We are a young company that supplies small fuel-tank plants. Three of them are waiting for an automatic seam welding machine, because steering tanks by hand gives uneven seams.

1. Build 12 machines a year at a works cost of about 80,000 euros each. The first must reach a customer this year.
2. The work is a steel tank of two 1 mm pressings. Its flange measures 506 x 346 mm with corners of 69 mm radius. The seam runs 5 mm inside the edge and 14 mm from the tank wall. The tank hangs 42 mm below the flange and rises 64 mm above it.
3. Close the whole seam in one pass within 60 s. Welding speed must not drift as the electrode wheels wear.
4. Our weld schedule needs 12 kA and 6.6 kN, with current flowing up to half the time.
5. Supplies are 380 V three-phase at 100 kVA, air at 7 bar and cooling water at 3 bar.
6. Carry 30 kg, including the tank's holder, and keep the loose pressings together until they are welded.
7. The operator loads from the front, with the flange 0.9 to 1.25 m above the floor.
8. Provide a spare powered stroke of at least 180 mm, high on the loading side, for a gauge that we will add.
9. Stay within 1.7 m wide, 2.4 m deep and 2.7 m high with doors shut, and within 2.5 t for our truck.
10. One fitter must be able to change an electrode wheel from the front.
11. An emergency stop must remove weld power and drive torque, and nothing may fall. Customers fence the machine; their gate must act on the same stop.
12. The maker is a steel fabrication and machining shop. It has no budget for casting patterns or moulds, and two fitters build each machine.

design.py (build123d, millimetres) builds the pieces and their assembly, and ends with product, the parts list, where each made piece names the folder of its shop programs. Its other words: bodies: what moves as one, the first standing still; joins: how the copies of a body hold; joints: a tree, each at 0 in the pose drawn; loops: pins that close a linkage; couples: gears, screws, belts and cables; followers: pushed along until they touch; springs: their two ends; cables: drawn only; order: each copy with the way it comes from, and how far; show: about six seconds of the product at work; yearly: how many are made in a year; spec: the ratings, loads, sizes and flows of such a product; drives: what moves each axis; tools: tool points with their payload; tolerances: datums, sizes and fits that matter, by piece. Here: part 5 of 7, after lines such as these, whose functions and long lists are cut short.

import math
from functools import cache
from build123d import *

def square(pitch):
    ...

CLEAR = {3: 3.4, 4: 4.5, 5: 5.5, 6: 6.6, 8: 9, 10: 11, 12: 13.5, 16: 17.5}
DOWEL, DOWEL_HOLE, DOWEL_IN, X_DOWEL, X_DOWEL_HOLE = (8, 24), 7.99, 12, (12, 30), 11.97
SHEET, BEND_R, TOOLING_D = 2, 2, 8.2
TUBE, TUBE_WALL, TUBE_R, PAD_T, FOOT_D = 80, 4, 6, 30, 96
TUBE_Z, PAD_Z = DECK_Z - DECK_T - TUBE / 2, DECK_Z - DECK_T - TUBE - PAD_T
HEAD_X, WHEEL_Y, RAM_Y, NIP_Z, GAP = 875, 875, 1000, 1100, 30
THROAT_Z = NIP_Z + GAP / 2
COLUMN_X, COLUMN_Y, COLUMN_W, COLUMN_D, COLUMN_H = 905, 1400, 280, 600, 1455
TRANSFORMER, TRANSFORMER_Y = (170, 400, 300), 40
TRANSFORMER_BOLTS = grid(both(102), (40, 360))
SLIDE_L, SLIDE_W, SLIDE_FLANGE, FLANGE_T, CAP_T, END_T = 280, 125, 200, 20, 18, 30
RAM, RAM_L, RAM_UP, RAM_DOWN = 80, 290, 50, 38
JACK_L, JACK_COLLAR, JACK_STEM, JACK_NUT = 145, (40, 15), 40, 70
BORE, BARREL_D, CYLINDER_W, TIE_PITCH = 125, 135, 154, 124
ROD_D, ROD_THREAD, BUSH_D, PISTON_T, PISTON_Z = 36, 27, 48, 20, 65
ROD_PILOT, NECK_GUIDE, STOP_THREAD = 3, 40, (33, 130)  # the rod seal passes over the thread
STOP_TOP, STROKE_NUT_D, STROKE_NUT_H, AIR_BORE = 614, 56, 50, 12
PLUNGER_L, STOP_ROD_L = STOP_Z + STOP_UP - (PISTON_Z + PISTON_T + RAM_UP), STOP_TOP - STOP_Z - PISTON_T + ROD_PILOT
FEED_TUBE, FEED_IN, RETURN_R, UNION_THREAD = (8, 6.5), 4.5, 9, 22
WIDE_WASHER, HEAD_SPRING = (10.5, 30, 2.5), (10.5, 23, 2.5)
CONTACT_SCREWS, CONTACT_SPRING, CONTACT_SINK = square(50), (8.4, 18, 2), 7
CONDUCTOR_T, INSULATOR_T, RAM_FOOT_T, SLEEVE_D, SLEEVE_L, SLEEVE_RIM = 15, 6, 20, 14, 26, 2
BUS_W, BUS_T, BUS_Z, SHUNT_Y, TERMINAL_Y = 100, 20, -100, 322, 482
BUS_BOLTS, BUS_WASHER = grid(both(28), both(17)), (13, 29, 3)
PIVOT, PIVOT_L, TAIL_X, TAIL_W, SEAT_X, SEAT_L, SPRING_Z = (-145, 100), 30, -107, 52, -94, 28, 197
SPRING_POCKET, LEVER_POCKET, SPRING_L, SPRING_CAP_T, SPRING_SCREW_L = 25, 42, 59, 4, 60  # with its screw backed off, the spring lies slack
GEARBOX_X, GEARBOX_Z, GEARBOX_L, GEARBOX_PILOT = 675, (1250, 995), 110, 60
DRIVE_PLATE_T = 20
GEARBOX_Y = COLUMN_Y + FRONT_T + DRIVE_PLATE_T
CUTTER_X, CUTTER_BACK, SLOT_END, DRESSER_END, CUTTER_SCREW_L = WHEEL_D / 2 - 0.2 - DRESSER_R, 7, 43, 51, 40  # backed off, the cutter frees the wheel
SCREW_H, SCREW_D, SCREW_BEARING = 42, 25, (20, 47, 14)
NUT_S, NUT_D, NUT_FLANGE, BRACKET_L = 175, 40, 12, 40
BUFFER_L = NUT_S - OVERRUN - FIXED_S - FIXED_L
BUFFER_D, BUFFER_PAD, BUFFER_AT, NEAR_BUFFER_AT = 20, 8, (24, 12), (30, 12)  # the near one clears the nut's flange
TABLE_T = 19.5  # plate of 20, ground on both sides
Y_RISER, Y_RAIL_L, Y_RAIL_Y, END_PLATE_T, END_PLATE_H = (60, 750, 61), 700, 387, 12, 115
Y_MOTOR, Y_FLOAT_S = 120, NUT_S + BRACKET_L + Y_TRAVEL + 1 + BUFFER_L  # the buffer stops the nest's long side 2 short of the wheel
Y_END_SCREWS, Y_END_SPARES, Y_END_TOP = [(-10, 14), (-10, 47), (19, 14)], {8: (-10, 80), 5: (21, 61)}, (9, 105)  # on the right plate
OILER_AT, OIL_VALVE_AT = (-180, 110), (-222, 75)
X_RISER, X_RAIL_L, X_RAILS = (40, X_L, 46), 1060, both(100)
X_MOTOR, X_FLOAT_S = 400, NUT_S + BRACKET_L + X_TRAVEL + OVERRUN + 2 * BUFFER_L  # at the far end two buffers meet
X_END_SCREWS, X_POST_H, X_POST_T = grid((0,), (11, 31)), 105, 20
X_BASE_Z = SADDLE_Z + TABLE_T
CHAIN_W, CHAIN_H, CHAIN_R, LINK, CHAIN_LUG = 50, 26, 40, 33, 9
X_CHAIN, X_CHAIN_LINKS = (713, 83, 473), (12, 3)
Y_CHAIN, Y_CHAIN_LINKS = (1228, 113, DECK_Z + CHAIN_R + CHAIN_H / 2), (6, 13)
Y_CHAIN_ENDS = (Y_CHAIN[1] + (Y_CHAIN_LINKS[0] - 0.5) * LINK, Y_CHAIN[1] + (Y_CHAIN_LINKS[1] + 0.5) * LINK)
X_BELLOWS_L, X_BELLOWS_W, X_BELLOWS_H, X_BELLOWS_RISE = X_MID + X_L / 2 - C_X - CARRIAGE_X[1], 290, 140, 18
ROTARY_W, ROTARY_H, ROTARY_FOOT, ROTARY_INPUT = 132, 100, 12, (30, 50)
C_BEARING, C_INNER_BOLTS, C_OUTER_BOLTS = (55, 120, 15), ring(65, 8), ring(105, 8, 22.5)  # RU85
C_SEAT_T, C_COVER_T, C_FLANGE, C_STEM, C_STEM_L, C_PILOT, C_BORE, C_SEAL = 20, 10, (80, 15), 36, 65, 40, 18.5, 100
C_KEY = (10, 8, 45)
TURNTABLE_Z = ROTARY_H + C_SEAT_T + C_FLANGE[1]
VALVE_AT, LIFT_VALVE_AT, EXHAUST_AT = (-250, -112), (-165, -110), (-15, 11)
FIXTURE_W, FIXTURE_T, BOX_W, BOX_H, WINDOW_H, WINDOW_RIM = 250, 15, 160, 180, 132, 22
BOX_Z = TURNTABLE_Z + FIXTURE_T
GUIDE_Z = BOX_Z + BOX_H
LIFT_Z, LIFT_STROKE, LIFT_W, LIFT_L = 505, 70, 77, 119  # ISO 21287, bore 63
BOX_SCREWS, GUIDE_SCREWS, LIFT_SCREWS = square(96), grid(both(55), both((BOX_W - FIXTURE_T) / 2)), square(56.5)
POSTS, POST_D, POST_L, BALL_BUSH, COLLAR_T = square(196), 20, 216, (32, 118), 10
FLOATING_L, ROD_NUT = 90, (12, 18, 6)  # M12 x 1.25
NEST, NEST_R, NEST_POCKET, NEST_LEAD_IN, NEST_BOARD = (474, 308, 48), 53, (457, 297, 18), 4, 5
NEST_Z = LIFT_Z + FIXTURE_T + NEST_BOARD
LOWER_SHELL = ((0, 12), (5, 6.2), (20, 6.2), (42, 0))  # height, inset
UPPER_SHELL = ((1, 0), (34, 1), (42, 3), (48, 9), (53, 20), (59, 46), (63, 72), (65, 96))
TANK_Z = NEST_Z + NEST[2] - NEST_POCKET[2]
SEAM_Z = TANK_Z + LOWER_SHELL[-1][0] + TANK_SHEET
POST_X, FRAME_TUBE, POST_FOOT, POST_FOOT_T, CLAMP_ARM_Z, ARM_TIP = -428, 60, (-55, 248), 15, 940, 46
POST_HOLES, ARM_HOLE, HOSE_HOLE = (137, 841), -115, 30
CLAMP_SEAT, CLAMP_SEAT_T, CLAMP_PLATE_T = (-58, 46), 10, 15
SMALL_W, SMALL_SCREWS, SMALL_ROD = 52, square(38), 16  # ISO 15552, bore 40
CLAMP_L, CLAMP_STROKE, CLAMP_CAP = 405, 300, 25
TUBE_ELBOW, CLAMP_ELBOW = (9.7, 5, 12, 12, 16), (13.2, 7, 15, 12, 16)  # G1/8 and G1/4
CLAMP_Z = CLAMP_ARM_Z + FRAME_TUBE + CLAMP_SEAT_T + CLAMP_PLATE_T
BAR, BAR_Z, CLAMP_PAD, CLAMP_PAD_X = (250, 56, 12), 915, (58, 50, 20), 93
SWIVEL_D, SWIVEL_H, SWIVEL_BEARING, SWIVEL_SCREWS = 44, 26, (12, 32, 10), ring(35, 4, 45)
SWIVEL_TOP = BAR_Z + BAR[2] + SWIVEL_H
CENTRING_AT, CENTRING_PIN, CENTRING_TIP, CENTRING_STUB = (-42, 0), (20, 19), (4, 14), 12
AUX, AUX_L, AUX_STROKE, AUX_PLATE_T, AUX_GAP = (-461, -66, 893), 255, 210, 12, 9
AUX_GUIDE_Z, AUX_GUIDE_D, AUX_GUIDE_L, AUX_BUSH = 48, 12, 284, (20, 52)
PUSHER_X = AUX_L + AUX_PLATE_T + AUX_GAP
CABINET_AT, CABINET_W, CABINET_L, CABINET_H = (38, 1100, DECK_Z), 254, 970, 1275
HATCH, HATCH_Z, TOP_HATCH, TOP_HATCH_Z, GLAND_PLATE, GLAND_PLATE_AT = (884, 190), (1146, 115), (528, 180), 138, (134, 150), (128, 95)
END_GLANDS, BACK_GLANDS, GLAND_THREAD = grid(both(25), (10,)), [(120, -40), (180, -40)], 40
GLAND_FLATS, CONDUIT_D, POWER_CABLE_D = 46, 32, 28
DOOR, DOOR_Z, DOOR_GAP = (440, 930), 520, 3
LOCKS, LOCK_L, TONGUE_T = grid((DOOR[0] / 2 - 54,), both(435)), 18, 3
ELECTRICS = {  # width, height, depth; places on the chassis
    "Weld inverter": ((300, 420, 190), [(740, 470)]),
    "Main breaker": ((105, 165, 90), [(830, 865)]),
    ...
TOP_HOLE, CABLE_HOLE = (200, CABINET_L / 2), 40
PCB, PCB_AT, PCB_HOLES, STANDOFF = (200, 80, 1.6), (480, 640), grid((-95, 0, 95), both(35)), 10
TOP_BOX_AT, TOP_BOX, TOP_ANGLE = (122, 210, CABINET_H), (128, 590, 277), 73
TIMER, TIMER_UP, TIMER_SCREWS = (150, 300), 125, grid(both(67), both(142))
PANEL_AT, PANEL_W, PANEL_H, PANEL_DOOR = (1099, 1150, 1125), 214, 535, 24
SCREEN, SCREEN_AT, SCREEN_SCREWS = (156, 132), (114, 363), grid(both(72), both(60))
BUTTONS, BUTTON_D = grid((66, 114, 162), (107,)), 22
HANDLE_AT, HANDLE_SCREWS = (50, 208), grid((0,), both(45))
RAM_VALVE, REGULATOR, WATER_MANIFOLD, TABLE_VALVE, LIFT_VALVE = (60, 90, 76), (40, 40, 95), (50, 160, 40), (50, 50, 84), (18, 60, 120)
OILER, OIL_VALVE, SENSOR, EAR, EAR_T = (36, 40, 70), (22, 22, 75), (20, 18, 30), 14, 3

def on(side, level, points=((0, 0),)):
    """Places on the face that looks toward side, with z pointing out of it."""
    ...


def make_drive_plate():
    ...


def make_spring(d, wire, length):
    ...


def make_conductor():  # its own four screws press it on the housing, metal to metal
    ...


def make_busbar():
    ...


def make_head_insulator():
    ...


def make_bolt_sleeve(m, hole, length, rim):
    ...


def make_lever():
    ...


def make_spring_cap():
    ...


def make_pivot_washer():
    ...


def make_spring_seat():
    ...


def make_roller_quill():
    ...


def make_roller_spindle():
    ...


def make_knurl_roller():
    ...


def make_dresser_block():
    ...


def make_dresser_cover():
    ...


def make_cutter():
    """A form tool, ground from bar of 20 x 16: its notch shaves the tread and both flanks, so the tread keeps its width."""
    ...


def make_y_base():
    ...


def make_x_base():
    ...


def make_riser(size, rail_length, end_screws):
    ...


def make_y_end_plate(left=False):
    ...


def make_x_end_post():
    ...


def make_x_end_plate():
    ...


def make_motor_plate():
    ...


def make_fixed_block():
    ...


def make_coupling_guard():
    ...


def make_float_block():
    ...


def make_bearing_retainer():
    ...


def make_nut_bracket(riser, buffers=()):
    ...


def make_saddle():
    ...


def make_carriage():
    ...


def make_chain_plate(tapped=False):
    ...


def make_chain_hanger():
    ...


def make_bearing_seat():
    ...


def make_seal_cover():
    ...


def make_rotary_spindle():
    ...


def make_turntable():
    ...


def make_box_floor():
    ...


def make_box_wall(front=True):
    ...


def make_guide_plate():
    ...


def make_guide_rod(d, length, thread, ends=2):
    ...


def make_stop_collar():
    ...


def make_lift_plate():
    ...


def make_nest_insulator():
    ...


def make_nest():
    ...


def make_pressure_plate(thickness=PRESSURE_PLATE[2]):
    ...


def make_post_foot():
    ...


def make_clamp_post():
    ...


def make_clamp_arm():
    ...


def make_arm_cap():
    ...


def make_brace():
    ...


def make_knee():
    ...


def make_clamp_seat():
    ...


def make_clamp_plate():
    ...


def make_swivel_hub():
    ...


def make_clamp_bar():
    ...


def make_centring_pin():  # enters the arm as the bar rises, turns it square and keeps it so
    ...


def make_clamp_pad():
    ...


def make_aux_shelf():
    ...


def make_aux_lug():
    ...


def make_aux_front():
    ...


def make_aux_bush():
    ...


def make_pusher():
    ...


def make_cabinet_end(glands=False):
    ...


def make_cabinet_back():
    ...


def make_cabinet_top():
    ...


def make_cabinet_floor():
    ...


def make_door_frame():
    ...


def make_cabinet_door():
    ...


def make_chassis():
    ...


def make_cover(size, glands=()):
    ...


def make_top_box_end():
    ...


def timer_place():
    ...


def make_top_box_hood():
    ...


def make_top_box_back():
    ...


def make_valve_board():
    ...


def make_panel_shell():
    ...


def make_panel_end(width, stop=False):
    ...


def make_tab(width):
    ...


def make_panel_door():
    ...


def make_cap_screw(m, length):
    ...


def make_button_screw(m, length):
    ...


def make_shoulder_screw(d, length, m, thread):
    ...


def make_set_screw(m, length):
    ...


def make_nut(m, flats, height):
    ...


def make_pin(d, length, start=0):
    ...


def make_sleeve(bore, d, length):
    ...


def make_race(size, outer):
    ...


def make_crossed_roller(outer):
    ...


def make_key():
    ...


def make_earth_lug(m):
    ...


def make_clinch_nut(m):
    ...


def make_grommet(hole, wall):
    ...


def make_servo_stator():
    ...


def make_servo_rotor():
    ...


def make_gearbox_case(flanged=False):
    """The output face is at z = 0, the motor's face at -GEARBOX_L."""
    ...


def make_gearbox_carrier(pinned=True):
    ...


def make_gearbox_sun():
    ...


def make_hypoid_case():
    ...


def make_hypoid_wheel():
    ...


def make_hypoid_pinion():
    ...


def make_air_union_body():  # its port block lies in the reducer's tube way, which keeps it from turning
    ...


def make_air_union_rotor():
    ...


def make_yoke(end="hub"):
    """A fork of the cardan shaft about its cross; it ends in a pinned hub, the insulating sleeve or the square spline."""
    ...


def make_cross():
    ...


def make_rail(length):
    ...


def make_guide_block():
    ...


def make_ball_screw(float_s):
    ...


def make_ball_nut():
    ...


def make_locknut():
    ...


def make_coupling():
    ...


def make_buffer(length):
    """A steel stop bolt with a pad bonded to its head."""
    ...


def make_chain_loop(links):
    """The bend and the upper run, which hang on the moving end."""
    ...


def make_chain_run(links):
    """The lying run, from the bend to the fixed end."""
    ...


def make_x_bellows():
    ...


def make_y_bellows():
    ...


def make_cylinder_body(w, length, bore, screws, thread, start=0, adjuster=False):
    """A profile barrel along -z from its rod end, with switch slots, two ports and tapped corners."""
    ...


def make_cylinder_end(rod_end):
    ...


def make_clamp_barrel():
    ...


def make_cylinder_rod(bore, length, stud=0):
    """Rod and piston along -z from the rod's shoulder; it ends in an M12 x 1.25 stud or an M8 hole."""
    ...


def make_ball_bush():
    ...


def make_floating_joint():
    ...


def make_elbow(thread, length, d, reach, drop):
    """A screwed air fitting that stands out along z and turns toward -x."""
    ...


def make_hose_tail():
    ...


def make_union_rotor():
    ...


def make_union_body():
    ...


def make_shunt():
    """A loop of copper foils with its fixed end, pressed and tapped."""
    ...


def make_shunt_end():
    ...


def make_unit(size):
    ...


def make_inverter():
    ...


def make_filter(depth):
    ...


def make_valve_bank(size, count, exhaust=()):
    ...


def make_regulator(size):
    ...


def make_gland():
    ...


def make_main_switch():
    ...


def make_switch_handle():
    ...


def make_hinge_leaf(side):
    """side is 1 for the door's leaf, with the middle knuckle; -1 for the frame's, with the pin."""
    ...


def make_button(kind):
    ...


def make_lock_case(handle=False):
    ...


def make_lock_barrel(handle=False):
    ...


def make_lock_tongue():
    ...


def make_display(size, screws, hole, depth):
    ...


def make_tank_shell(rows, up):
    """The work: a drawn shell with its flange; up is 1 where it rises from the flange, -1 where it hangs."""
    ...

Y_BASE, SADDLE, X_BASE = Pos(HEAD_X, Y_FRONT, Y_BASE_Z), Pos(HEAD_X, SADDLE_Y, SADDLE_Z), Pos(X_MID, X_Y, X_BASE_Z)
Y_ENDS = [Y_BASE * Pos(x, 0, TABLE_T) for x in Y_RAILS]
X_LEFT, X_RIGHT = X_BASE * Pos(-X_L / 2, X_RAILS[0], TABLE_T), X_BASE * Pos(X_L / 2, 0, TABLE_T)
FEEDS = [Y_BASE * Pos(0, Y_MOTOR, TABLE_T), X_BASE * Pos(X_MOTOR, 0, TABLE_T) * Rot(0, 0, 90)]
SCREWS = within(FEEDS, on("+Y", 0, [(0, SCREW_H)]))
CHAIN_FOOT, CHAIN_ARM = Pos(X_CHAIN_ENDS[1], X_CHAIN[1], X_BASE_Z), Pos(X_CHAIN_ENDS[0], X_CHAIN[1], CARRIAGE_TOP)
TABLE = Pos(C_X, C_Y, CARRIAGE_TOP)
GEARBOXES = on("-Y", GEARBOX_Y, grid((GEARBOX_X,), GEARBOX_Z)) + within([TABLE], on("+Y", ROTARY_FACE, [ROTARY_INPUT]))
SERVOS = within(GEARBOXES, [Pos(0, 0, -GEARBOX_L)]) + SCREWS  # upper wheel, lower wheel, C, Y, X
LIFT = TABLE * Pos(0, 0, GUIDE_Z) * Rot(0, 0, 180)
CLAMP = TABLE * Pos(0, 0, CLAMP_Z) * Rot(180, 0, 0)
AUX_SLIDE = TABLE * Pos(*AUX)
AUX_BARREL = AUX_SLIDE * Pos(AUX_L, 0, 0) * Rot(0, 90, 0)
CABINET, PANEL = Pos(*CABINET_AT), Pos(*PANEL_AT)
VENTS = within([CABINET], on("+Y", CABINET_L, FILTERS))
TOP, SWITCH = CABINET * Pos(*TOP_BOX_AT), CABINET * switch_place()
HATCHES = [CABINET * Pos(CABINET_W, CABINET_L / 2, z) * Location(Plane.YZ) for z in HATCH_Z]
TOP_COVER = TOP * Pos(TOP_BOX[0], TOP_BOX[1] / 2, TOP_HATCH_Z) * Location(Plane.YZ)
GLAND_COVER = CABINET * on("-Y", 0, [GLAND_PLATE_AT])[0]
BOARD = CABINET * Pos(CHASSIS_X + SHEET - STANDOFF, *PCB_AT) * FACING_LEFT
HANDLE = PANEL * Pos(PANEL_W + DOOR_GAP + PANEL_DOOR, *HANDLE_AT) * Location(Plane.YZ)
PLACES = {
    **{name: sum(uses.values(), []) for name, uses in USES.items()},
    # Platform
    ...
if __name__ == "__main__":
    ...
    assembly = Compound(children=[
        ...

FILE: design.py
        *[place * make_union_rotor() for place in PLACES["Union rotor"]],  # Union rotor
        *[place * make_union_body() for place in PLACES["Union body"]],  # Union body
        *[place * make_conductor() for place in PLACES["Conductor"]],  # Conductor
        *[place * make_sleeve(*CONTACT_SPRING) for place in PLACES["Housing washer"]],  # Housing washer
        *[place * make_button_screw(8, 30) for place in PLACES["Housing screw"]],  # Housing screw
        *[place * make_hose_tail() for place in PLACES["Hose tail"]],  # Hose tail
        *[place * make_head_insulator() for place in PLACES["Head insulator"]],  # Head insulator
        *[place * make_bolt_sleeve(10, SLEEVE_D, SLEEVE_L, WIDE_WASHER[1]) for place in PLACES["Bolt sleeve"]],  # Bolt sleeve
        *[place * make_sleeve(*WIDE_WASHER) for place in PLACES["Sleeve washer"]],  # Sleeve washer
        *[place * make_sleeve(*HEAD_SPRING) for place in PLACES["Head washer"]],  # Head washer
        *[place * make_button_screw(10, 65) for place in PLACES["Head bolt"]],  # Head bolt
        *[place * make_shunt() for place in PLACES["Shunt"]],  # Shunt
        *[place * make_shunt_end() for place in PLACES["Shunt end"]],  # Shunt end
        *[place * make_busbar() for place in PLACES["Busbar"]],  # Busbar
        *[place * make_sleeve(*BUS_WASHER) for place in PLACES["Bus washer"]],  # Bus washer
        *[place * make_cap_screw(12, 35) for place in PLACES["Conductor bolt"]],  # Conductor bolt
        *[place * make_cap_screw(12, 40) for place in PLACES["Shunt bolt"]],  # Shunt bolt
        *[place * make_cap_screw(12, 40) for place in PLACES["Terminal bolt"]],  # Terminal bolt
        *[place * make_lever() for place in PLACES["Lever"]],  # Lever
        *[place * make_shoulder_screw(16, PIVOT_L, 12, 18) for place in PLACES["Lever pivot"]],  # Lever pivot
        *[place * make_pivot_washer() for place in PLACES["Pivot washer"]],  # Pivot washer
        *[place * make_nut(12, 18, 6) for place in PLACES["Pivot nut"]],  # Pivot nut
        *[place * make_spring_seat() for place in PLACES["Spring seat"]],  # Spring seat
        *[place * make_cap_screw(6, 35) for place in PLACES["Seat screw"]],  # Seat screw
        *[place * make_spring(20, 5, SPRING_L) for place in PLACES["Lever spring"]],  # Lever spring
        *[place * make_spring_cap() for place in PLACES["Spring cap"]],  # Spring cap
        *[place * make_set_screw(12, SPRING_SCREW_L) for place in PLACES["Spring screw"]],  # Spring screw
        *[place * make_nut(12, 18, 6) for place in PLACES["Spring nut"]],  # Spring nut
        *[place * make_roller_quill() for place in PLACES["Roller quill"]],  # Roller quill
        *[place * make_race(SCREW_BEARING, False) for place in PLACES["Roller bearing inner"]],  # Roller bearing inner
        *[place * make_race(SCREW_BEARING, True) for place in PLACES["Roller bearing outer"]],  # Roller bearing outer
        *[place * make_roller_spindle() for place in PLACES["Roller spindle"]],  # Roller spindle
        *[place * make_knurl_roller() for place in PLACES["Knurl roller"]],  # Knurl roller
        *[place * make_sleeve(3.6, 6, 40) for place in PLACES["Cross pin"]],  # Cross pin
        *[place * make_yoke() for place in PLACES["Cardan yoke"]],  # Cardan yoke
        *[place * make_cross() for place in PLACES["Cardan cross"]],  # Cardan cross
        *[place * make_yoke("sleeve") for place in PLACES["Cardan sleeve"]],  # Cardan sleeve
        *[place * make_yoke("spline") for place in PLACES["Cardan spline"]],  # Cardan spline
        Pos(GEARBOX_X, GEARBOX_Y - DRIVE_PLATE_T, THROAT_Z) * make_drive_plate(),  # Drive plate-1
        *[place * make_cap_screw(10, 30) for place in PLACES["Drive plate screw"]],  # Drive plate screw
        *[place * make_gearbox_case() for place in PLACES["Wheel gearbox"]],  # Wheel gearbox
        *[place * make_gearbox_carrier() for place in PLACES["Wheel gearbox carrier"]],  # Wheel gearbox carrier
        *[place * make_gearbox_sun() for place in PLACES["Wheel gearbox sun"]],  # Wheel gearbox sun
        *[place * make_cap_screw(6, 30) for place in PLACES["Gearbox screw"]],  # Gearbox screw
        *[place * make_dresser_block() for place in PLACES["Dresser block"]],  # Dresser block
        *[place * make_dresser_cover() for place in PLACES["Dresser cover"]],  # Dresser cover
        *[place * make_cutter() for place in PLACES["Cutter"]],  # Cutter
        *[place * make_cap_screw(6, 60) for place in PLACES["Dresser screw"]],  # Dresser screw
        *[place * make_set_screw(6, CUTTER_SCREW_L) for place in PLACES["Cutter screw"]],  # Cutter screw
        *[place * make_nut(6, 10, 5.2) for place in PLACES["Cutter nut"]],  # Cutter nut
        *[place * make_servo_stator() for place in PLACES["Servo stator"]],  # Servo stator
        *[place * make_servo_rotor() for place in PLACES["Servo rotor"]],  # Servo rotor
        *[place * make_cap_screw(6, 20) for place in PLACES["Servo screw"]],  # Servo screw
        Y_BASE * make_y_base(),  # Y base-1
        *[place * make_cap_screw(10, 35) for place in PLACES["Y base bolt"]],  # Y base bolt
        *[place * make_riser(Y_RISER, Y_RAIL_L, Y_END_SCREWS) for place in PLACES["Y riser"]],  # Y riser
        *[place * make_rail(Y_RAIL_L) for place in PLACES["Y rail"]],  # Y rail
        *[place * make_cap_screw(6, 25) for place in PLACES["Y rail screw"]],  # Y rail screw
        Y_ENDS[1] * make_y_end_plate(),  # Y end plate-1
        Y_ENDS[0] * make_y_end_plate(True),  # Left Y end plate-1

        *[place * make_cap_screw(8, 16) for place in PLACES["Y end screw"]],  # Y end screw
        SADDLE * make_saddle(),  # Saddle-1
        X_BASE * make_x_base(),  # X base-1
        *[place * make_cap_screw(10, 25) for place in PLACES["X base bolt"]],  # X base bolt
        *[place * make_pin(*X_DOWEL) for place in PLACES["X dowel"]],  # X dowel
        *[place * make_riser(X_RISER, X_RAIL_L, X_END_SCREWS) for place in PLACES["X riser"]],  # X riser
        *[place * make_rail(X_RAIL_L) for place in PLACES["X rail"]],  # X rail
        *[place * make_cap_screw(6, 25) for place in PLACES["X rail screw"]],  # X rail screw
        X_LEFT * make_x_end_post(),  # X end post-1
        X_RIGHT * make_x_end_plate(),  # X end plate-1
        *[place * make_cap_screw(8, 25) for place in PLACES["X post screw"]],  # X post screw
        *[place * make_cap_screw(8, 16) for place in PLACES["X end screw"]],  # X end screw
        *[place * make_cap_screw(8, 25) for place in PLACES["Riser screw"]],  # Riser screw
        *[place * make_guide_block() for place in PLACES["Guide block"]],  # Guide block
        *[place * make_cap_screw(6, 20) for place in PLACES["Block screw"]],  # Block screw
        *[place * make_motor_plate() for place in PLACES["Motor plate"]],  # Motor plate
        *[place * make_cap_screw(8, 25) for place in PLACES["Motor plate screw"]],  # Motor plate screw
        *[place * make_fixed_block() for place in PLACES["Fixed block"]],  # Fixed block
        *[place * make_float_block() for place in PLACES["Float block"]],  # Float block
        *[place * make_cap_screw(8, 70) for place in PLACES["Support screw"]],  # Support screw
        *[place * make_bearing_retainer() for place in PLACES["Bearing retainer"]],  # Bearing retainer
        *[place * make_cap_screw(5, 16) for place in PLACES["Retainer screw"]],  # Retainer screw
        *[place * make_race(SCREW_BEARING, False) for place in PLACES["Thrust bearing inner"]],  # Thrust bearing inner
        *[place * make_race(SCREW_BEARING, True) for place in PLACES["Thrust bearing outer"]],  # Thrust bearing outer
        *[place * make_race(SCREW_BEARING, False) for place in PLACES["Float bearing inner"]],  # Float bearing inner
        *[place * make_race(SCREW_BEARING, True) for place in PLACES["Float bearing outer"]],  # Float bearing outer
        SCREWS[0] * make_ball_screw(Y_FLOAT_S),  # Y ball screw-1
        SCREWS[0] * Pos(0, 0, NUT_S) * make_ball_nut(),  # Y ball nut-1
        SCREWS[1] * make_ball_screw(X_FLOAT_S),  # X ball screw-1
        SCREWS[1] * Pos(0, 0, NUT_S) * make_ball_nut(),  # X ball nut-1
        FEEDS[0] * Pos(0, NUT_S + BRACKET_L / 2, SCREW_H) * make_nut_bracket(Y_RISER),  # Y nut bracket-1
        FEEDS[1] * Pos(0, NUT_S + BRACKET_L / 2, SCREW_H) * make_nut_bracket(X_RISER, [BUFFER_AT]),  # X nut bracket-1
        *[place * make_cap_screw(6, 25) for place in PLACES["Flange screw"]],  # Flange screw
        *[place * make_cap_screw(8, 25) for place in PLACES["Bracket screw"]],  # Bracket screw
        *[place * make_locknut() for place in PLACES["Bearing locknut"]],  # Bearing locknut
        *[place * make_coupling() for place in PLACES["Coupling"]],  # Coupling
        *[place * make_set_screw(6, 10) for place in PLACES["Coupling screw"]],  # Coupling screw
        *[place * make_coupling_guard() for place in PLACES["Coupling guard"]],  # Coupling guard
        *[place * make_button_screw(4, 8) for place in PLACES["Coupling guard screw"]],  # Coupling guard screw
        *[place * make_buffer(BUFFER_L) for place in PLACES["Buffer"]],  # Buffer
        *[place * make_unit(SENSOR) for place in PLACES["Limit sensor"]],  # Limit sensor
        *[place * make_cap_screw(4, 10) for place in PLACES["Sensor screw"]],  # Sensor screw
        Y_BASE * Pos(*OILER_AT, TABLE_T) * make_regulator(OILER),  # Oil pump-1
        Y_BASE * Pos(*OIL_VALVE_AT, TABLE_T) * make_regulator(OIL_VALVE),  # Oil cock-1
        *[place * make_cap_screw(4, 10) for place in PLACES["Oiler screw"]],  # Oiler screw
        TABLE * make_carriage(),  # Carriage-1
        Y_BASE * Pos(0, END_PLATE_T, 0) * make_y_bellows(),  # Y bellows-1
        X_RIGHT * Pos(-X_BELLOWS_L, 0, 0) * make_x_bellows(),  # X bellows-1
        *[place * make_cap_screw(5, 12) for place in PLACES["Bellows screw"]],  # Bellows screw
        *[place * make_button_screw(5, 10) for place in PLACES["Y tab screw"]],  # Y tab screw
        *[place * make_cap_screw(5, 10) for place in PLACES["X tab screw"]],  # X tab screw
        Pos(*X_CHAIN) * make_chain_loop(X_CHAIN_LINKS[0]),  # X chain-1
        Pos(*X_CHAIN) * Pos(0, 0, -CHAIN_R) * make_chain_run(X_CHAIN_LINKS[1]),  # X chain run-1
        Pos(*Y_CHAIN) * Rot(0, 0, 90) * make_chain_loop(Y_CHAIN_LINKS[0]),  # Y chain-1
        Pos(*Y_CHAIN) * Pos(0, 0, -CHAIN_R) * Rot(0, 0, 90) * make_chain_run(Y_CHAIN_LINKS[1]),  # Y chain run-1
        CHAIN_FOOT * make_chain_plate(True),  # Chain foot-1
        CHAIN_ARM * make_chain_plate(),  # Chain arm-1
        Pos(Y_CHAIN[0], Y_CHAIN_ENDS[0], X_BASE_Z) * make_chain_hanger(),  # Chain hanger-1
        *[place * make_cap_screw(5, 12) for place in PLACES["Chain plate screw"]],  # Chain plate screw
        *[place * make_button_screw(5, 10) for place in PLACES["Chain end screw"]],  # Chain end screw
        *[place * make_cap_screw(5, 20) for place in PLACES["Chain arm screw"]],  # Chain arm screw
        *[place * make_cap_screw(5, 60) for place in PLACES["Hanger screw"]],  # Hanger screw
        TABLE * make_hypoid_case(),  # Hypoid case-1
        TABLE * make_hypoid_wheel(),  # Hypoid wheel-1
        GEARBOXES[2] * make_hypoid_pinion(),  # Hypoid pinion-1
        *[place * make_cap_screw(8, 25) for place in PLACES["Hypoid bolt"]],  # Hypoid bolt
        GEARBOXES[2] * make_gearbox_case(True),  # C gearbox-1
        GEARBOXES[2] * make_gearbox_carrier(False),  # C gearbox carrier-1
        SERVOS[2] * make_gearbox_sun(),  # C gearbox sun-1
        *[place * make_cap_screw(6, 20) for place in PLACES["C gearbox screw"]],  # C gearbox screw
        TABLE * Pos(0, 0, ROTARY_H) * make_bearing_seat(),  # Bearing seat-1
        TABLE * Pos(0, 0, ROTARY_H + C_SEAT_T - C_BEARING[2]) * make_crossed_roller(False),  # Table bearing inner-1
        TABLE * Pos(0, 0, ROTARY_H + C_SEAT_T - C_BEARING[2]) * make_crossed_roller(True),  # Table bearing outer-1
        *[place * make_cap_screw(5, 25) for place in PLACES["Outer ring screw"]],  # Outer ring screw
        TABLE * Pos(0, 0, ROTARY_H + C_SEAT_T) * make_seal_cover(),  # Seal cover-1
        *[place * make_cap_screw(6, 35) for place in PLACES["Seal cover screw"]],  # Seal cover screw
        TABLE * Pos(0, 0, ROTARY_H + C_SEAT_T + 2) * make_sleeve(C_FLANGE[0], C_SEAL, 7),  # Table seal-1
        TABLE * Pos(0, 0, ROTARY_H + C_SEAT_T) * make_rotary_spindle(),  # Rotary spindle-1
        TABLE * Pos(C_STEM / 2 - 5, 0, ROTARY_H + C_SEAT_T + 1 + C_KEY[2] / 2 - C_STEM_L) * make_key(),  # Spindle key-1
        TABLE * make_air_union_body(),  # Air union body-1
        TABLE * make_air_union_rotor(),  # Air union rotor-1
        TABLE * Pos(0, 0, TURNTABLE_Z) * make_turntable(),  # Turntable-1
        *[place * make_cap_screw(5, 35) for place in PLACES["Turntable screw"]],  # Turntable screw
        TABLE * Pos(0, 0, BOX_Z) * make_box_floor(),  # Box floor-1
        *[place * make_box_wall() for place in PLACES["Box front"]],  # Box front
        *[place * make_box_wall(False) for place in PLACES["Box side"]],  # Box side
        *[place * make_cap_screw(8, 30) for place in PLACES["Box screw"]],  # Box screw
        TABLE * Pos(0, 0, GUIDE_Z) * make_guide_plate(),  # Guide plate-1
        *[place * make_cap_screw(8, 25) for place in PLACES["Guide plate screw"]],  # Guide plate screw
        LIFT * make_cylinder_body(LIFT_W, LIFT_L, 63, LIFT_SCREWS, 8, adjuster=True),  # Lift cylinder-1
        TABLE * Pos(0, 0, LIFT_Z - FLOATING_L - ROD_NUT[2]) * make_cylinder_rod(63, 92, 22),  # Lift piston-1
        TABLE * Pos(0, 0, LIFT_Z - FLOATING_L - ROD_NUT[2]) * make_nut(*ROD_NUT),  # Rod nut-1
        TABLE * Pos(0, 0, LIFT_Z - FLOATING_L) * make_floating_joint(),  # Floating joint-1
        TABLE * Pos(0, 0, LIFT_Z + FIXTURE_T - 10) * make_cap_screw(10, 20),  # Joint screw-1
        *[place * make_ball_bush() for place in PLACES["Ball bush"]],  # Ball bush
        *[place * make_cap_screw(5, 20) for place in PLACES["Bush screw"]],  # Bush screw
        *[place * make_guide_rod(POST_D, POST_L, 8) for place in PLACES["Guide post"]],  # Guide post
        *[place * make_stop_collar() for place in PLACES["Stop collar"]],  # Stop collar
        *[place * make_cap_screw(8, 20) for place in PLACES["Post screw"]],  # Post screw
        TABLE * Pos(0, 0, LIFT_Z) * make_lift_plate(),  # Lift plate-1
        TABLE * Pos(0, 0, NEST_Z - NEST_BOARD) * make_nest_insulator(),  # Nest insulator-1
        TABLE * Pos(0, 0, NEST_Z) * make_nest(),  # Nest-1
        *[place * make_cap_screw(10, 50) for place in PLACES["Nest bolt"]],  # Nest bolt
        TABLE * Pos(0, 0, TANK_Z) * make_tank_shell(LOWER_SHELL, -1),  # Lower shell-1
        TABLE * Pos(0, 0, SEAM_Z) * make_tank_shell(UPPER_SHELL, 1),  # Upper shell-1
        TABLE * Pos(0, 0, SEAM_Z + UPPER_SHELL[-1][0] + 4) * make_pressure_plate(),  # Pressure plate-1
        TABLE * Pos(0, 0, SEAM_Z + UPPER_SHELL[-1][0]) * make_pressure_plate(4),  # Pressure facing-1
        TABLE * Pos(POST_X, 0, 0) * make_post_foot(),  # Post foot-1
        *[place * make_cap_screw(10, 30) for place in PLACES["Post bolt"]],  # Post bolt
        TABLE * Pos(POST_X, 0, POST_FOOT_T) * make_clamp_post(),  # Clamp post-1
        TABLE * Pos(0, 0, CLAMP_ARM_Z + FRAME_TUBE / 2) * make_clamp_arm(),  # Clamp arm-1
        *[place * make_arm_cap() for place in PLACES["Arm cap"]],  # Arm cap
        TABLE * Pos(POST_X + FRAME_TUBE / 2, 0, POST_FOOT_T) * make_brace(),  # Brace-1
        TABLE * Pos(POST_X + FRAME_TUBE / 2, 0, CLAMP_ARM_Z) * make_knee(),  # Knee-1
        TABLE * Pos(0, 0, CLAMP_ARM_Z + FRAME_TUBE) * make_clamp_seat(),  # Clamp seat-1
        TABLE * Pos(0, 0, CLAMP_Z - CLAMP_PLATE_T) * make_clamp_plate(),  # Clamp plate-1
        *[place * make_cap_screw(6, 16) for place in PLACES["Clamp plate screw"]],  # Clamp plate screw
        CLAMP * make_clamp_barrel(),  # Clamp cylinder-1
        CLAMP * make_cylinder_end(True),  # Clamp cylinder head-1
        CLAMP * Pos(0, 0, CLAMP_CAP - CLAMP_L) * make_cylinder_end(False),  # Clamp cylinder end-1
        TABLE * Pos(0, 0, SWIVEL_TOP) * Rot(180, 0, 0) * make_cylinder_rod(40, 423, 24),  # Clamp piston-1
        *[place * make_cap_screw(6, 20) for place in PLACES["Clamp cylinder screw"]],  # Clamp cylinder screw
        TABLE * Pos(0, 0, SWIVEL_TOP - SWIVEL_H) * make_swivel_hub(),  # Swivel hub-1
        TABLE * Pos(0, 0, SWIVEL_TOP - SWIVEL_BEARING[2]) * make_race(SWIVEL_BEARING, False),  # Swivel bearing inner-1
        TABLE * Pos(0, 0, SWIVEL_TOP - SWIVEL_BEARING[2]) * make_race(SWIVEL_BEARING, True),  # Swivel bearing outer-1
        *[place * make_nut(*ROD_NUT) for place in PLACES["Swivel nut"]],  # Swivel nut
        TABLE * Pos(0, 0, BAR_Z) * make_clamp_bar(),  # Clamp bar-1
        *[place * make_cap_screw(4, 12) for place in PLACES["Bar screw"]],  # Bar screw
        TABLE * Pos(*CENTRING_AT, BAR_Z + BAR[2]) * make_centring_pin(),  # Centring pin-1
        *[place * make_clamp_pad() for place in PLACES["Clamp pad"]],  # Clamp pad
        *[place * make_cap_screw(5, 20) for place in PLACES["Pad screw"]],  # Pad screw
        AUX_SLIDE * Pos(0, SMALL_W / 2, 0) * make_aux_shelf(),  # Aux shelf-1
        AUX_SLIDE * make_aux_lug(),  # Aux lug-1
        AUX_BARREL * make_cylinder_body(SMALL_W, AUX_L, 40, SMALL_SCREWS, 6),  # Aux cylinder-1
        AUX_SLIDE * Pos(PUSHER_X, 0, 0) * Rot(0, 90, 0) * make_cylinder_rod(40, 247),  # Aux piston-1
        AUX_SLIDE * Pos(AUX_L, 0, 0) * make_aux_front(),  # Aux front-1
        *[place * make_cap_screw(6, 20) for place in PLACES["Aux screw"]],  # Aux screw
        AUX_SLIDE * Pos(AUX_L + AUX_PLATE_T, 0, AUX_GUIDE_Z) * Rot(0, -90, 0) * make_aux_bush(),  # Aux bush-1
        AUX_SLIDE * Pos(PUSHER_X - AUX_GUIDE_L, 0, AUX_GUIDE_Z) * Rot(0, 90, 0) * make_guide_rod(AUX_GUIDE_D, AUX_GUIDE_L, 6, 1),  # Aux guide rod-1
        AUX_SLIDE * Pos(PUSHER_X, 0, 0) * make_pusher(),  # Pusher-1
        AUX_SLIDE * Pos(PUSHER_X + FIXTURE_T - 9, 0, 0) * Rot(0, 90, 0) * make_cap_screw(8, 16),  # Pusher screw-1
        AUX_SLIDE * Pos(PUSHER_X + FIXTURE_T - 7, 0, AUX_GUIDE_Z) * Rot(0, 90, 0) * make_cap_screw(6, 20),  # Guide rod screw-1
        *[place * make_elbow(*TUBE_ELBOW) for place in PLACES["Tube elbow"]],  # Tube elbow
        *[place * make_elbow(*CLAMP_ELBOW) for place in PLACES["Clamp elbow"]],  # Clamp elbow
        *[place * make_grommet(HOSE_HOLE, TUBE_WALL) for place in PLACES["Hose grommet"]],  # Hose grommet
        TABLE * Pos(*VALVE_AT) * make_valve_bank(TABLE_VALVE, 2, [EXHAUST_AT]),  # Table valve-1
        TABLE * Pos(*LIFT_VALVE_AT) * make_valve_bank(LIFT_VALVE, 1),  # Lift valve-1
        *[place * make_cap_screw(4, 10) for place in PLACES["Valve screw"]],  # Valve screw
        CABINET * make_cabinet_floor(),  # Cabinet floor-1
        CABINET * make_cabinet_back(),  # Cabinet back-1
        CABINET * make_cabinet_top(),  # Cabinet top-1
        CABINET * make_cabinet_end(True),  # Near end-1
        CABINET * Pos(0, CABINET_L - SHEET, 0) * make_cabinet_end(),  # Far end-1
        CABINET * make_door_frame(),  # Door frame-1
        *[place * make_tab(30) for place in PLACES["Door stop"]],  # Door stop
        CABINET * make_chassis(),  # Chassis-1
        *[place * make_top_box_end() for place in PLACES["Top box end"]],  # Top box end
        TOP * make_top_box_hood(),  # Top box hood-1
        TOP * Pos(TOP_BOX[0], TOP_BOX[1] / 2, 0) * make_top_box_back(),  # Top box back-1
        *[place * make_cap_screw(8, 20) for place in PLACES["Cabinet bolt"]],  # Cabinet bolt
        *[place * make_sleeve(8.4, 15, 1) for place in PLACES["Earth lock washer"]],  # Earth lock washer
        *[place * make_earth_lug(8) for place in PLACES["Earth lug"]],  # Earth lug
        *[place * make_cap_screw(8, 20) for place in PLACES["Earth screw"]],  # Earth screw
        *[place * make_pin(6, 14) for place in PLACES["Door stud"]],  # Door stud
        *[place * make_sleeve(6.4, 11, 1) for place in PLACES["Door lock washer"]],  # Door lock washer
        *[place * make_earth_lug(6) for place in PLACES["Door earth lug"]],  # Door earth lug
        *[place * make_nut(6, 10, 5.2) for place in PLACES["Door earth nut"]],  # Door earth nut
        CABINET * Pos(*TOP_HOLE, CABINET_H) * make_grommet(CABLE_HOLE, SHEET),  # Top grommet-1
        VENTS[0] * make_filter(85),  # Filter fan-1
        VENTS[1] * make_filter(24),  # Outlet filter-1
        *[place * make_clinch_nut(4) for place in PLACES["Filter nut"]],  # Filter nut
        *[place * make_button_screw(4, 12) for place in PLACES["Filter screw"]],  # Filter screw
        HATCHES[0] * make_cover(HATCH),  # Upper hatch-1
        HATCHES[1] * make_cover(HATCH, BACK_GLANDS),  # Lower hatch-1
        TOP_COVER * make_cover(TOP_HATCH),  # Top hatch-1
        GLAND_COVER * make_cover(GLAND_PLATE, END_GLANDS),  # Gland plate-1
        *[place * make_clinch_nut(4) for place in PLACES["Hatch nut"]],  # Hatch nut
        *[place * make_button_screw(4, 8) for place in PLACES["Hatch screw"]],  # Hatch screw
        *[place * make_gland() for place in PLACES["Gland"]],  # Gland
        *[place * make_nut(GLAND_THREAD, GLAND_FLATS, 6) for place in PLACES["Gland nut"]],  # Gland nut
        *[place * make_cabinet_door() for place in PLACES["Cabinet door"]],  # Cabinet door
        *[place * make_hinge_leaf(-1) for place in PLACES["Frame leaf"]],  # Frame leaf
        *[place * make_hinge_leaf(1) for place in PLACES["Door leaf"]],  # Door leaf
        *[place * make_clinch_nut(4) for place in PLACES["Hinge nut"]],  # Hinge nut
        *[place * make_button_screw(4, 10) for place in PLACES["Hinge screw"]],  # Hinge screw
        *[place * make_lock_case() for place in PLACES["Door lock"]],  # Door lock
        *[place * make_lock_barrel() for place in PLACES["Lock barrel"]],  # Lock barrel
        *[place * make_nut(BUTTON_D, 27, 6) for place in PLACES["Lock nut"]],  # Lock nut
        *[place * make_lock_tongue() for place in PLACES["Lock tongue"]],  # Lock tongue
        *[place * make_button_screw(6, 8) for place in PLACES["Tongue screw"]],  # Tongue screw
        *[place * make_inverter() for place in PLACES["Weld inverter"]],  # Weld inverter
        *[place * make_clinch_nut(6) for place in PLACES["Inverter nut"]],  # Inverter nut
        *[place * make_cap_screw(6, 10) for place in PLACES["Inverter screw"]],  # Inverter screw
        *[place * make_unit(ELECTRICS["Main breaker"][0]) for place in PLACES["Main breaker"]],  # Main breaker
        *[place * make_unit(ELECTRICS["Drive breaker"][0]) for place in PLACES["Drive breaker"]],  # Drive breaker
        *[place * make_unit(ELECTRICS["Control breaker"][0]) for place in PLACES["Control breaker"]],  # Control breaker
        *[place * make_unit(ELECTRICS["Contactor"][0]) for place in PLACES["Contactor"]],  # Contactor
        *[place * make_unit(ELECTRICS["Servo drive"][0]) for place in PLACES["Servo drive"]],  # Servo drive
        *[place * make_unit(ELECTRICS["Motion PLC"][0]) for place in PLACES["Motion PLC"]],  # Motion PLC
        *[place * make_unit(ELECTRICS["Power supply"][0]) for place in PLACES["Power supply"]],  # Power supply
        *[place * make_unit(ELECTRICS["Safety relay"][0]) for place in PLACES["Safety relay"]],  # Safety relay
        *[place * make_unit(ELECTRICS["Terminal strip"][0]) for place in PLACES["Terminal strip"]],  # Terminal strip
        *[place * make_clinch_nut(4) for place in PLACES["Chassis nut"]],  # Chassis nut
        *[place * make_cap_screw(4, 8) for place in PLACES["Chassis screw"]],  # Chassis screw
        BOARD * make_valve_board(),  # Valve board-1
        *[place * make_sleeve(3, 4.2, STANDOFF) for place in PLACES["Standoff"]],  # Standoff
        *[place * make_cap_screw(3, 6) for place in PLACES["PCB screw"]],  # PCB screw
        TOP * timer_place() * make_display(TIMER, TIMER_SCREWS, CLEAR[4], 45),  # Weld timer-1
        *[place * make_clinch_nut(4) for place in PLACES["Timer nut"]],  # Timer nut
        *[place * make_button_screw(4, 12) for place in PLACES["Timer screw"]],  # Timer screw
        SWITCH * make_main_switch(),  # Main switch-1
        SWITCH * make_switch_handle(),  # Switch handle-1
        PANEL * make_panel_shell(),  # Panel shell-1
        *[place * make_panel_end(PANEL_W, True) for place in PLACES["Panel end"]],  # Panel end
        PANEL * Pos(PANEL_W + DOOR_GAP + PANEL_DOOR + SHEET - 2 * LOCK_L, SHEET + 6, HANDLE_AT[1]) * make_tab(12),  # Keeper-1
        PANEL * Pos(PANEL_W + DOOR_GAP, 0, 0) * make_panel_door(),  # Panel door-1
        *[place * make_panel_end(PANEL_DOOR) for place in PLACES["Panel door end"]],  # Panel door end
        *[place * make_clinch_nut(5) for place in PLACES["Panel nut"]],  # Panel nut
        *[place * make_cap_screw(5, 20) for place in PLACES["Panel bolt"]],  # Panel bolt
        *[place * make_display(SCREEN, SCREEN_SCREWS, 4, 35) for place in PLACES["Touch screen"]],  # Touch screen
        *[place * make_button_screw(4, 6) for place in PLACES["Screen screw"]],  # Screen screw
        *[place * make_button("stop") for place in PLACES["Stop button"]],  # Stop button
        *[place * make_button("selector") for place in PLACES["Selector"]],  # Selector
        *[place * make_nut(BUTTON_D, 27, 6) for place in PLACES["Button nut"]],  # Button nut
        HANDLE * make_lock_case(True),  # Handle case-1
        HANDLE * make_lock_barrel(True),  # Handle-1
        *[place * make_button_screw(4, 8) for place in PLACES["Handle screw"]],  # Handle screw
    ])

S235, DC01, C45, SHAFTING = "mild steel S235", "steel DC01", "steel C45", "hardened shaft steel"
ALU, COPPER, BRASS, LAMINATE = "aluminium 6061-T6", "copper", "brass C360", "phenolic laminate"
TEAL, GREY, PALE, EPOXY = "#4fc2d6 paint", "#cdd5ce paint", "#dfe3e2 paint", "#d6c77a plastic"
PLATED, DARK, BLACK = "nickel", "blackened steel", "black plastic"
SERVO = "AC servo motor 380 V 750 W, 2.4 N m, peak 7.2 N m, 3000 rpm, absolute encoder"
WHEEL_GEARBOX, C_GEARBOX = "planetary gearbox 90, 70:1, 120 N m", "planetary gearbox 80, 10:1, 50 N m"
HYPOID = "hollow hypoid reducer 132, 10:1, 200 N m"
AIR_UNION = "rotary union with two air passages and a slip ring of four ways 24 V 2 A, 48 x 83, M20 x 1.5"
BUS_SPRING = "conical spring washer DIN 6796 M12, drawn flat"
CARDAN = "insulated telescopic cardan shaft 40, bores 20"
ISOLATOR = "main switch 3 poles 380 V 160 A with padlockable handle and detents"
LIFT_CYLINDER = "air cylinder ISO 21287 63 x 70, with adjustable return stroke and reed switches"
CLAMP_CYLINDER = "air cylinder ISO 15552 40 x 300, extension 42, with reed switches"
AUX_CYLINDER = "air cylinder ISO 21287 40 x 210, extension 14, with reed switches"


def male(d, pitch, start, end):
    return {"male": True, "d": d, "pitch": pitch, "from": start, "to": end}


def tapped(d, pitch, spots, depth):
    return [{"male": False, "d": d, "pitch": pitch, "from": spot.position, "to": (spot * Pos(0, 0, -depth)).position} for spot in spots]


def made(folder, material, finish, *threads):
    return {"folder": folder, "material": material, "finish": finish, **({"threads": threads} if threads else {})}


def bought(name, material, finish, grams, *threads):
    return {"bought": name, "material": material, "finish": finish, "grams": grams, **({"threads": threads} if threads else {})}


PIECES = {
    # Platform
    "Deck": made("deck", S235, TEAL),
    "End tube": made("end_tube", S235, TEAL),
    "Side tube": made("side_tube", S235, TEAL),
    "Cross tube": made("cross_tube", S235, TEAL),
    "Foot pad": made("foot_pad", S235, TEAL),
    "Table pad": made("table_pad", S235, TEAL),
    "Foot": bought("levelling foot M20 x 120, pad 96", "steel", "chrome", 1100, male(20, 2.5, (0, 0, 56), (0, 0, PAD_Z + 26))),
    "Foot sole": bought("levelling foot M20 x 120, pad 96", "PA6", "#e8923c plastic", 70),
    "Foot nut": {"bought": "ISO4035 M20"},
    "Duct": made("duct", DC01, TEAL),
    "Deck grommet": bought("rubber cable bush for a hole of 40 in 20", "rubber NBR", "black rubber", 8),
    # Column
    "Column sole": made("column_sole", S235, TEAL),
    "Column front": made("column_front", S235, TEAL),
    "Column side": made("column_side", S235, TEAL),
    "Column lid": made("column_lid", S235, TEAL),
    "Column toe": made("column_toe", S235, TEAL),
    "Transformer shelf": made("transformer_shelf", S235, TEAL),
    "Arm plate": made("arm_plate", S235, TEAL),
    "Arm top": made("arm_top", S235, TEAL),
    "Arm web": made("arm_web", S235, TEAL),
    "Flared web": made("flared_web", S235, TEAL),
    "Arm face": made("arm_face", S235, TEAL),
    "Panel rail": made("panel_rail", S235, TEAL),
    "Column washer": {"bought": "ISO7089 M16"},
    "Column bolt": {"bought": "ISO4762 M16x40", "finish": DARK},
    "Column back": made("column_back", DC01, TEAL),
    "Back screw": {"bought": "ISO7380 M5x10", "finish": "zinc steel"},
    "Throat board": made("throat_board", LAMINATE, "#7fb8a0 plastic"),
    "Board washer": {"bought": "ISO7089 M6"},
    "Board screw": {"bought": "ISO7380 M6x16", "finish": "zinc steel"},
    "Transformer": bought("MFDC welding transformer with rectifier and thermostat, 100 kVA, 500 V to 8 V 12 kA, water cooled, secondary earthed to its case", "copper", "dark grey paint", 75000, *tapped(12, 1.75, [Pos(HEAD_X - COLUMN_X + x, WHEEL_Y + TERMINAL_Y - COLUMN_Y - TRANSFORMER_Y + y, z) for x, y in BUS_BOLTS for z in (35, -15)], BUS_T), *tapped(10, 1.5, on("-Z", -TRANSFORMER[2] / 2, TRANSFORMER_BOLTS), 15)),
    "Transformer bolt": {"bought": "ISO4762 M10x25", "finish": DARK},
    "Air receiver": bought("air receiver 16 l, 10 bar, with relief valve and drain", "steel", TEAL, 11000),
    "Receiver bolt": {"bought": "ISO4762 M8x16", "finish": DARK},
    "Ram valve": bought("bank of two 5/3 closed-centre solenoid valves G3/8 with regulators for weld and return pressure, 24 V 4.8 W", "aluminium", BLACK, 1000),
    "Regulator": bought("air service unit G3/8: lockable soft-start and dump valve 24 V 3 W, filter regulator, pressure switch", "aluminium", "aluminium", 730),
    "Water manifold": bought("water manifold for three circuits of 6 l/min, with solenoid valve and flow switches, 24 V 8 W", "brass", "brass", 1600),
    "Column unit screw": {"bought": "ISO4762 M4x10", "finish": DARK},
    # Ram slides and cylinder
    "Slide housing": made("slide_housing", S235, TEAL),
    "Slide washer": {"bought": "ISO7089 M16"},
    "Slide bolt": {"bought": "ISO4762 M16x40", "finish": DARK},
    "Dowel": {"bought": "ISO2338 8x24"},
    "Slide cap": made("slide_cap", S235, DARK),
    "Cap screw": {"bought": "ISO4762 M6x25", "finish": DARK},
    "Way liner": made("way_liner", "phosphor bronze", "bronze"),
    "Grease nipple": bought("grease nipple DIN 71412 A M6", "steel", "zinc steel", 3, male(6, 1, (0, 0, 0), (0, 0, -5.5))),
    "Gib": made("gib", "phosphor bronze", "bronze"),
    "Gib screw": {"bought": "ISO4026 M8x16"},
    "Slide guard": made("slide_guard", DC01, "#f0a022 paint"),
    "Guard screw": {"bought": "ISO7380 M5x10", "finish": "zinc steel"},
    "Upper ram": made("upper_ram", "cast iron", "steel"),
    "Rod fork": made("rod_fork", S235, DARK),
    "Fork screw": {"bought": "ISO4762 M8x30", "finish": DARK},
    "Lower ram": made("lower_ram", "cast iron", "steel", *tapped(20, 2.5, on("+Z", RAM_L), JACK_NUT)),
    "Ram foot": made("ram_foot", S235, DARK),
    "Ram screw": {"bought": "ISO4762 M10x30", "finish": DARK},
    "Jack shelf": made("jack_shelf", S235, TEAL),
    "Jack screw": made("jack_screw", C45, DARK, male(20, 2.5, (0, 0, 20), (0, 0, JACK_L)), male(16, 2, (0, 0, -END_T - 3), (0, 0, -END_T - JACK_STEM))),
    "Jack locknut": {"bought": "ISO4032 M16"},
    "Cylinder base": made("cylinder_base", S235, TEAL, *tapped(12, 1.75, on("+Z", END_T, square(TIE_PITCH)), END_T)),
    "Middle plate": made("middle_plate", ALU, "#9c1f35 paint"),
    "Cylinder cap": made("cylinder_cap", ALU, TEAL),
    "Lower barrel": made("lower_barrel", ALU, "aluminium"),
    "Upper barrel": made("upper_barrel", ALU, "aluminium"),

    "Barrel gasket": {"bought": "ORING 130x2"},
    "Rod bush": made("rod_bush", "phosphor bronze", "bronze"),
    "Cylinder neck": made("cylinder_neck", "cast iron", TEAL),
    "Rod seal": {"bought": "ORING 35.5x3"},
    "Piston": made("piston", ALU, "aluminium", *tapped(ROD_THREAD, 2, on("+Z", PISTON_T - ROD_PILOT), PISTON_T - 2 * ROD_PILOT)),
    "Piston seal": {"bought": "ORING 116x5"},
    "Guide ring": bought("rubber-bonded piston magnet strip 6 wide, faced with PTFE guide tape, for a bore of 125", "rubber NBR", "#3f6b66 plastic", 44),
    "Piston rod": made("piston_rod", C45, "chrome", male(ROD_THREAD, 2, (0, 0, ROD_PILOT + 4), (0, 0, PISTON_T))),
    "Stop plunger": made("stop_plunger", C45, "chrome", male(ROD_THREAD, 2, (0, 0, ROD_PILOT + 4), (0, 0, ROD_PILOT + 34))),
    "Stop rod": made("stop_rod", C45, "chrome", *tapped(ROD_THREAD, 2, on("-Z", 0), 24), male(STOP_THREAD[0], 2, (0, 0, STOP_ROD_L), (0, 0, STOP_ROD_L - STOP_THREAD[1]))),
    "Stroke nut": made("stroke_nut", C45, "zinc steel", *tapped(STOP_THREAD[0], 2, on("-Z", 0), STROKE_NUT_H)),
    "Tie rod": {"bought": "ROD M12x430"},
    "Tie washer": {"bought": "ISO7089 M12"},
    "Tie nut": {"bought": "ISO4032 M12"},
    "Ram switch": bought("reed switch 24 V in a clip for a tie rod of 12", "PA6", BLACK, 20),
    "Swivel adapter": bought("swivel air adapter M16 x 1.5", "steel", DARK, 60, male(16, 1.5, (0, 0, 0), (0, 0, -10)), *tapped(16, 1.5, on("+Z", 20), 12)),
    "Brass elbow": bought("air elbow fitting M16 x 1.5", "brass", "brass", 70, male(16, 1.5, (0, 0, 0), (0, 0, -10))),
    "Check throttle": bought("meter-out throttle elbow with pilot check valve M16 x 1.5", "brass", "nickel", 110, male(16, 1.5, (0, 0, 0), (0, 0, -10))),
    "Port elbow": bought("air elbow fitting M16 x 1.5 to M20 x 1.5", "steel", "zinc steel", 150, male(16, 1.5, (0, 0, 0), (0, 0, -10)), male(20, 1.5, (-38, 0, 32), (-50, 0, 32))),
    "Flow valve": bought("one-way air throttle M20 x 1.5", "aluminium", "#0f7fa0 paint", 160, *tapped(20, 1.5, on("-Z", 0), 10)),
    "Breather": bought("sintered breather M8", "steel", "zinc steel", 6, male(8, 1.25, (0, 0, 0), (0, 0, -7))),
    # Wheel heads
    "Wheel": made("wheel", COPPER, "copper"),
    "Wheel screw": {"bought": "ISO4762 M8x25", "finish": "zinc steel"},
    "Wheel hub": made("wheel_hub", COPPER, "copper"),
    "Hub pin": {"bought": "ISO2338 5x12"},
    "Hub cap": made("hub_cap", COPPER, "copper"),
    "Inner wheel seal": {"bought": "ORING 118x2.5"},
    "Outer wheel seal": {"bought": "ORING 153x2.5"},
    "Wheel shaft": made("wheel_shaft", COPPER, "copper"),
    "Nose seal": {"bought": "ORING 26x2"},
    "Head housing": made("head_housing", BRASS, "brass"),
    "Contact shoe": made("contact_shoe", COPPER, "silver"),
    "Wedge": made("wedge", BRASS, "brass"),
    "Wedge spring": made("wedge_spring", "spring steel", "steel"),
    "Lid gasket": made("lid_gasket", "rubber NBR", "black rubber"),
    "Head lid": made("head_lid", BRASS, "brass"),
    "Lid screw": {"bought": "ISO4762 M5x20", "finish": DARK},
    "Oil plug": bought("DIN 906 oil plug M18 x 1.5", "brass", "brass", 16, male(18, 1.5, (0, 0, 0), (0, 0, -10))),
    "Side plug": bought("DIN 906 oil plug M12 x 1.5", "brass", "brass", 7, male(12, 1.5, (0, 0, 0), (0, 0, -10))),
    "End seal": {"bought": "ORING 100x2.5"},
    "Bearing liner": made("bearing_liner", LAMINATE, EPOXY),
    "Head bearing inner": bought("ball bearing 6011, 55 x 90 x 18", "steel", "steel", 130),
    "Head bearing outer": bought("ball bearing 6011, 55 x 90 x 18", "steel", "steel", 260),
    "Head plate": made("head_plate", S235, DARK),
    "Plate insulator": made("plate_insulator", LAMINATE, EPOXY),
    "Plate bush": made("plate_bush", LAMINATE, EPOXY),
    "Seal plate": made("seal_plate", S235, DARK),
    "Shaft seal": bought("cassette lip seal 54 x 72 x 8 NBR, running on its own stainless sleeve", "rubber NBR", "black rubber", 35),
    "End screw": {"bought": "ISO4762 M8x25", "finish": DARK},
    "Union rotor": bought("two-way rotary water union M22 x 1.5", "stainless steel", "steel", 180, male(UNION_THREAD, 1.5, (0, 0, 0), (0, 0, -12))),
    "Union body": bought("two-way rotary water union M22 x 1.5", "brass", "brass", 450),
    "Conductor": made("conductor", COPPER, "copper"),
    "Housing washer": bought("conical spring washer DIN 6796 M8, drawn flat", "steel", DARK, 3),
    "Housing screw": {"bought": "ISO7380 M8x30", "finish": "zinc steel"},
    "Hose tail": bought("push-on hose tail M10 x 1 for self-gripping hose 8", "brass", "brass", 11, male(10, 1, (0, 0, 0), (0, 0, -8))),
    "Head insulator": made("head_insulator", LAMINATE, EPOXY),
    "Bolt sleeve": made("bolt_sleeve", LAMINATE, EPOXY),
    "Sleeve washer": bought("wide washer ISO 7093, 10.5 x 30 x 2.5", "steel", "zinc steel", 12),
    "Head washer": bought("conical spring washer DIN 6796 M10, drawn flat", "steel", DARK, 6),
    "Head bolt": {"bought": "ISO7380 M10x65", "finish": "zinc steel"},
    "Shunt": bought("laminated copper shunt 100 x 16", "copper", "copper", 4400, *tapped(12, 1.75, on("-Z", 0, BUS_BOLTS), BUS_T)),
    "Shunt end": bought("laminated copper shunt 100 x 16", "copper", "copper", 1150, *tapped(12, 1.75, on("+Z", 0, BUS_BOLTS), BUS_T)),
    "Busbar": made("busbar", COPPER, "copper"),
    "Bus washer": bought(BUS_SPRING, "steel", DARK, 12),
    "Conductor bolt": {"bought": "ISO4762 M12x35", "finish": DARK},
    "Shunt bolt": {"bought": "ISO4762 M12x40", "finish": DARK},
    "Terminal bolt": {"bought": "ISO4762 M12x40", "finish": DARK},
    # Knurl drives and dressers
    "Lever": made("lever", S235, PLATED),
    "Lever pivot": bought("shoulder screw ISO 7379 16 x 30 M12", "steel", DARK, 95, male(12, 1.75, (0, 0, -PIVOT_L), (0, 0, -PIVOT_L - 18))),
    "Pivot washer": made("pivot_washer", "phosphor bronze", "bronze"),
    "Pivot nut": {"bought": "ISO4035 M12"},
    "Spring seat": made("spring_seat", S235, DARK),
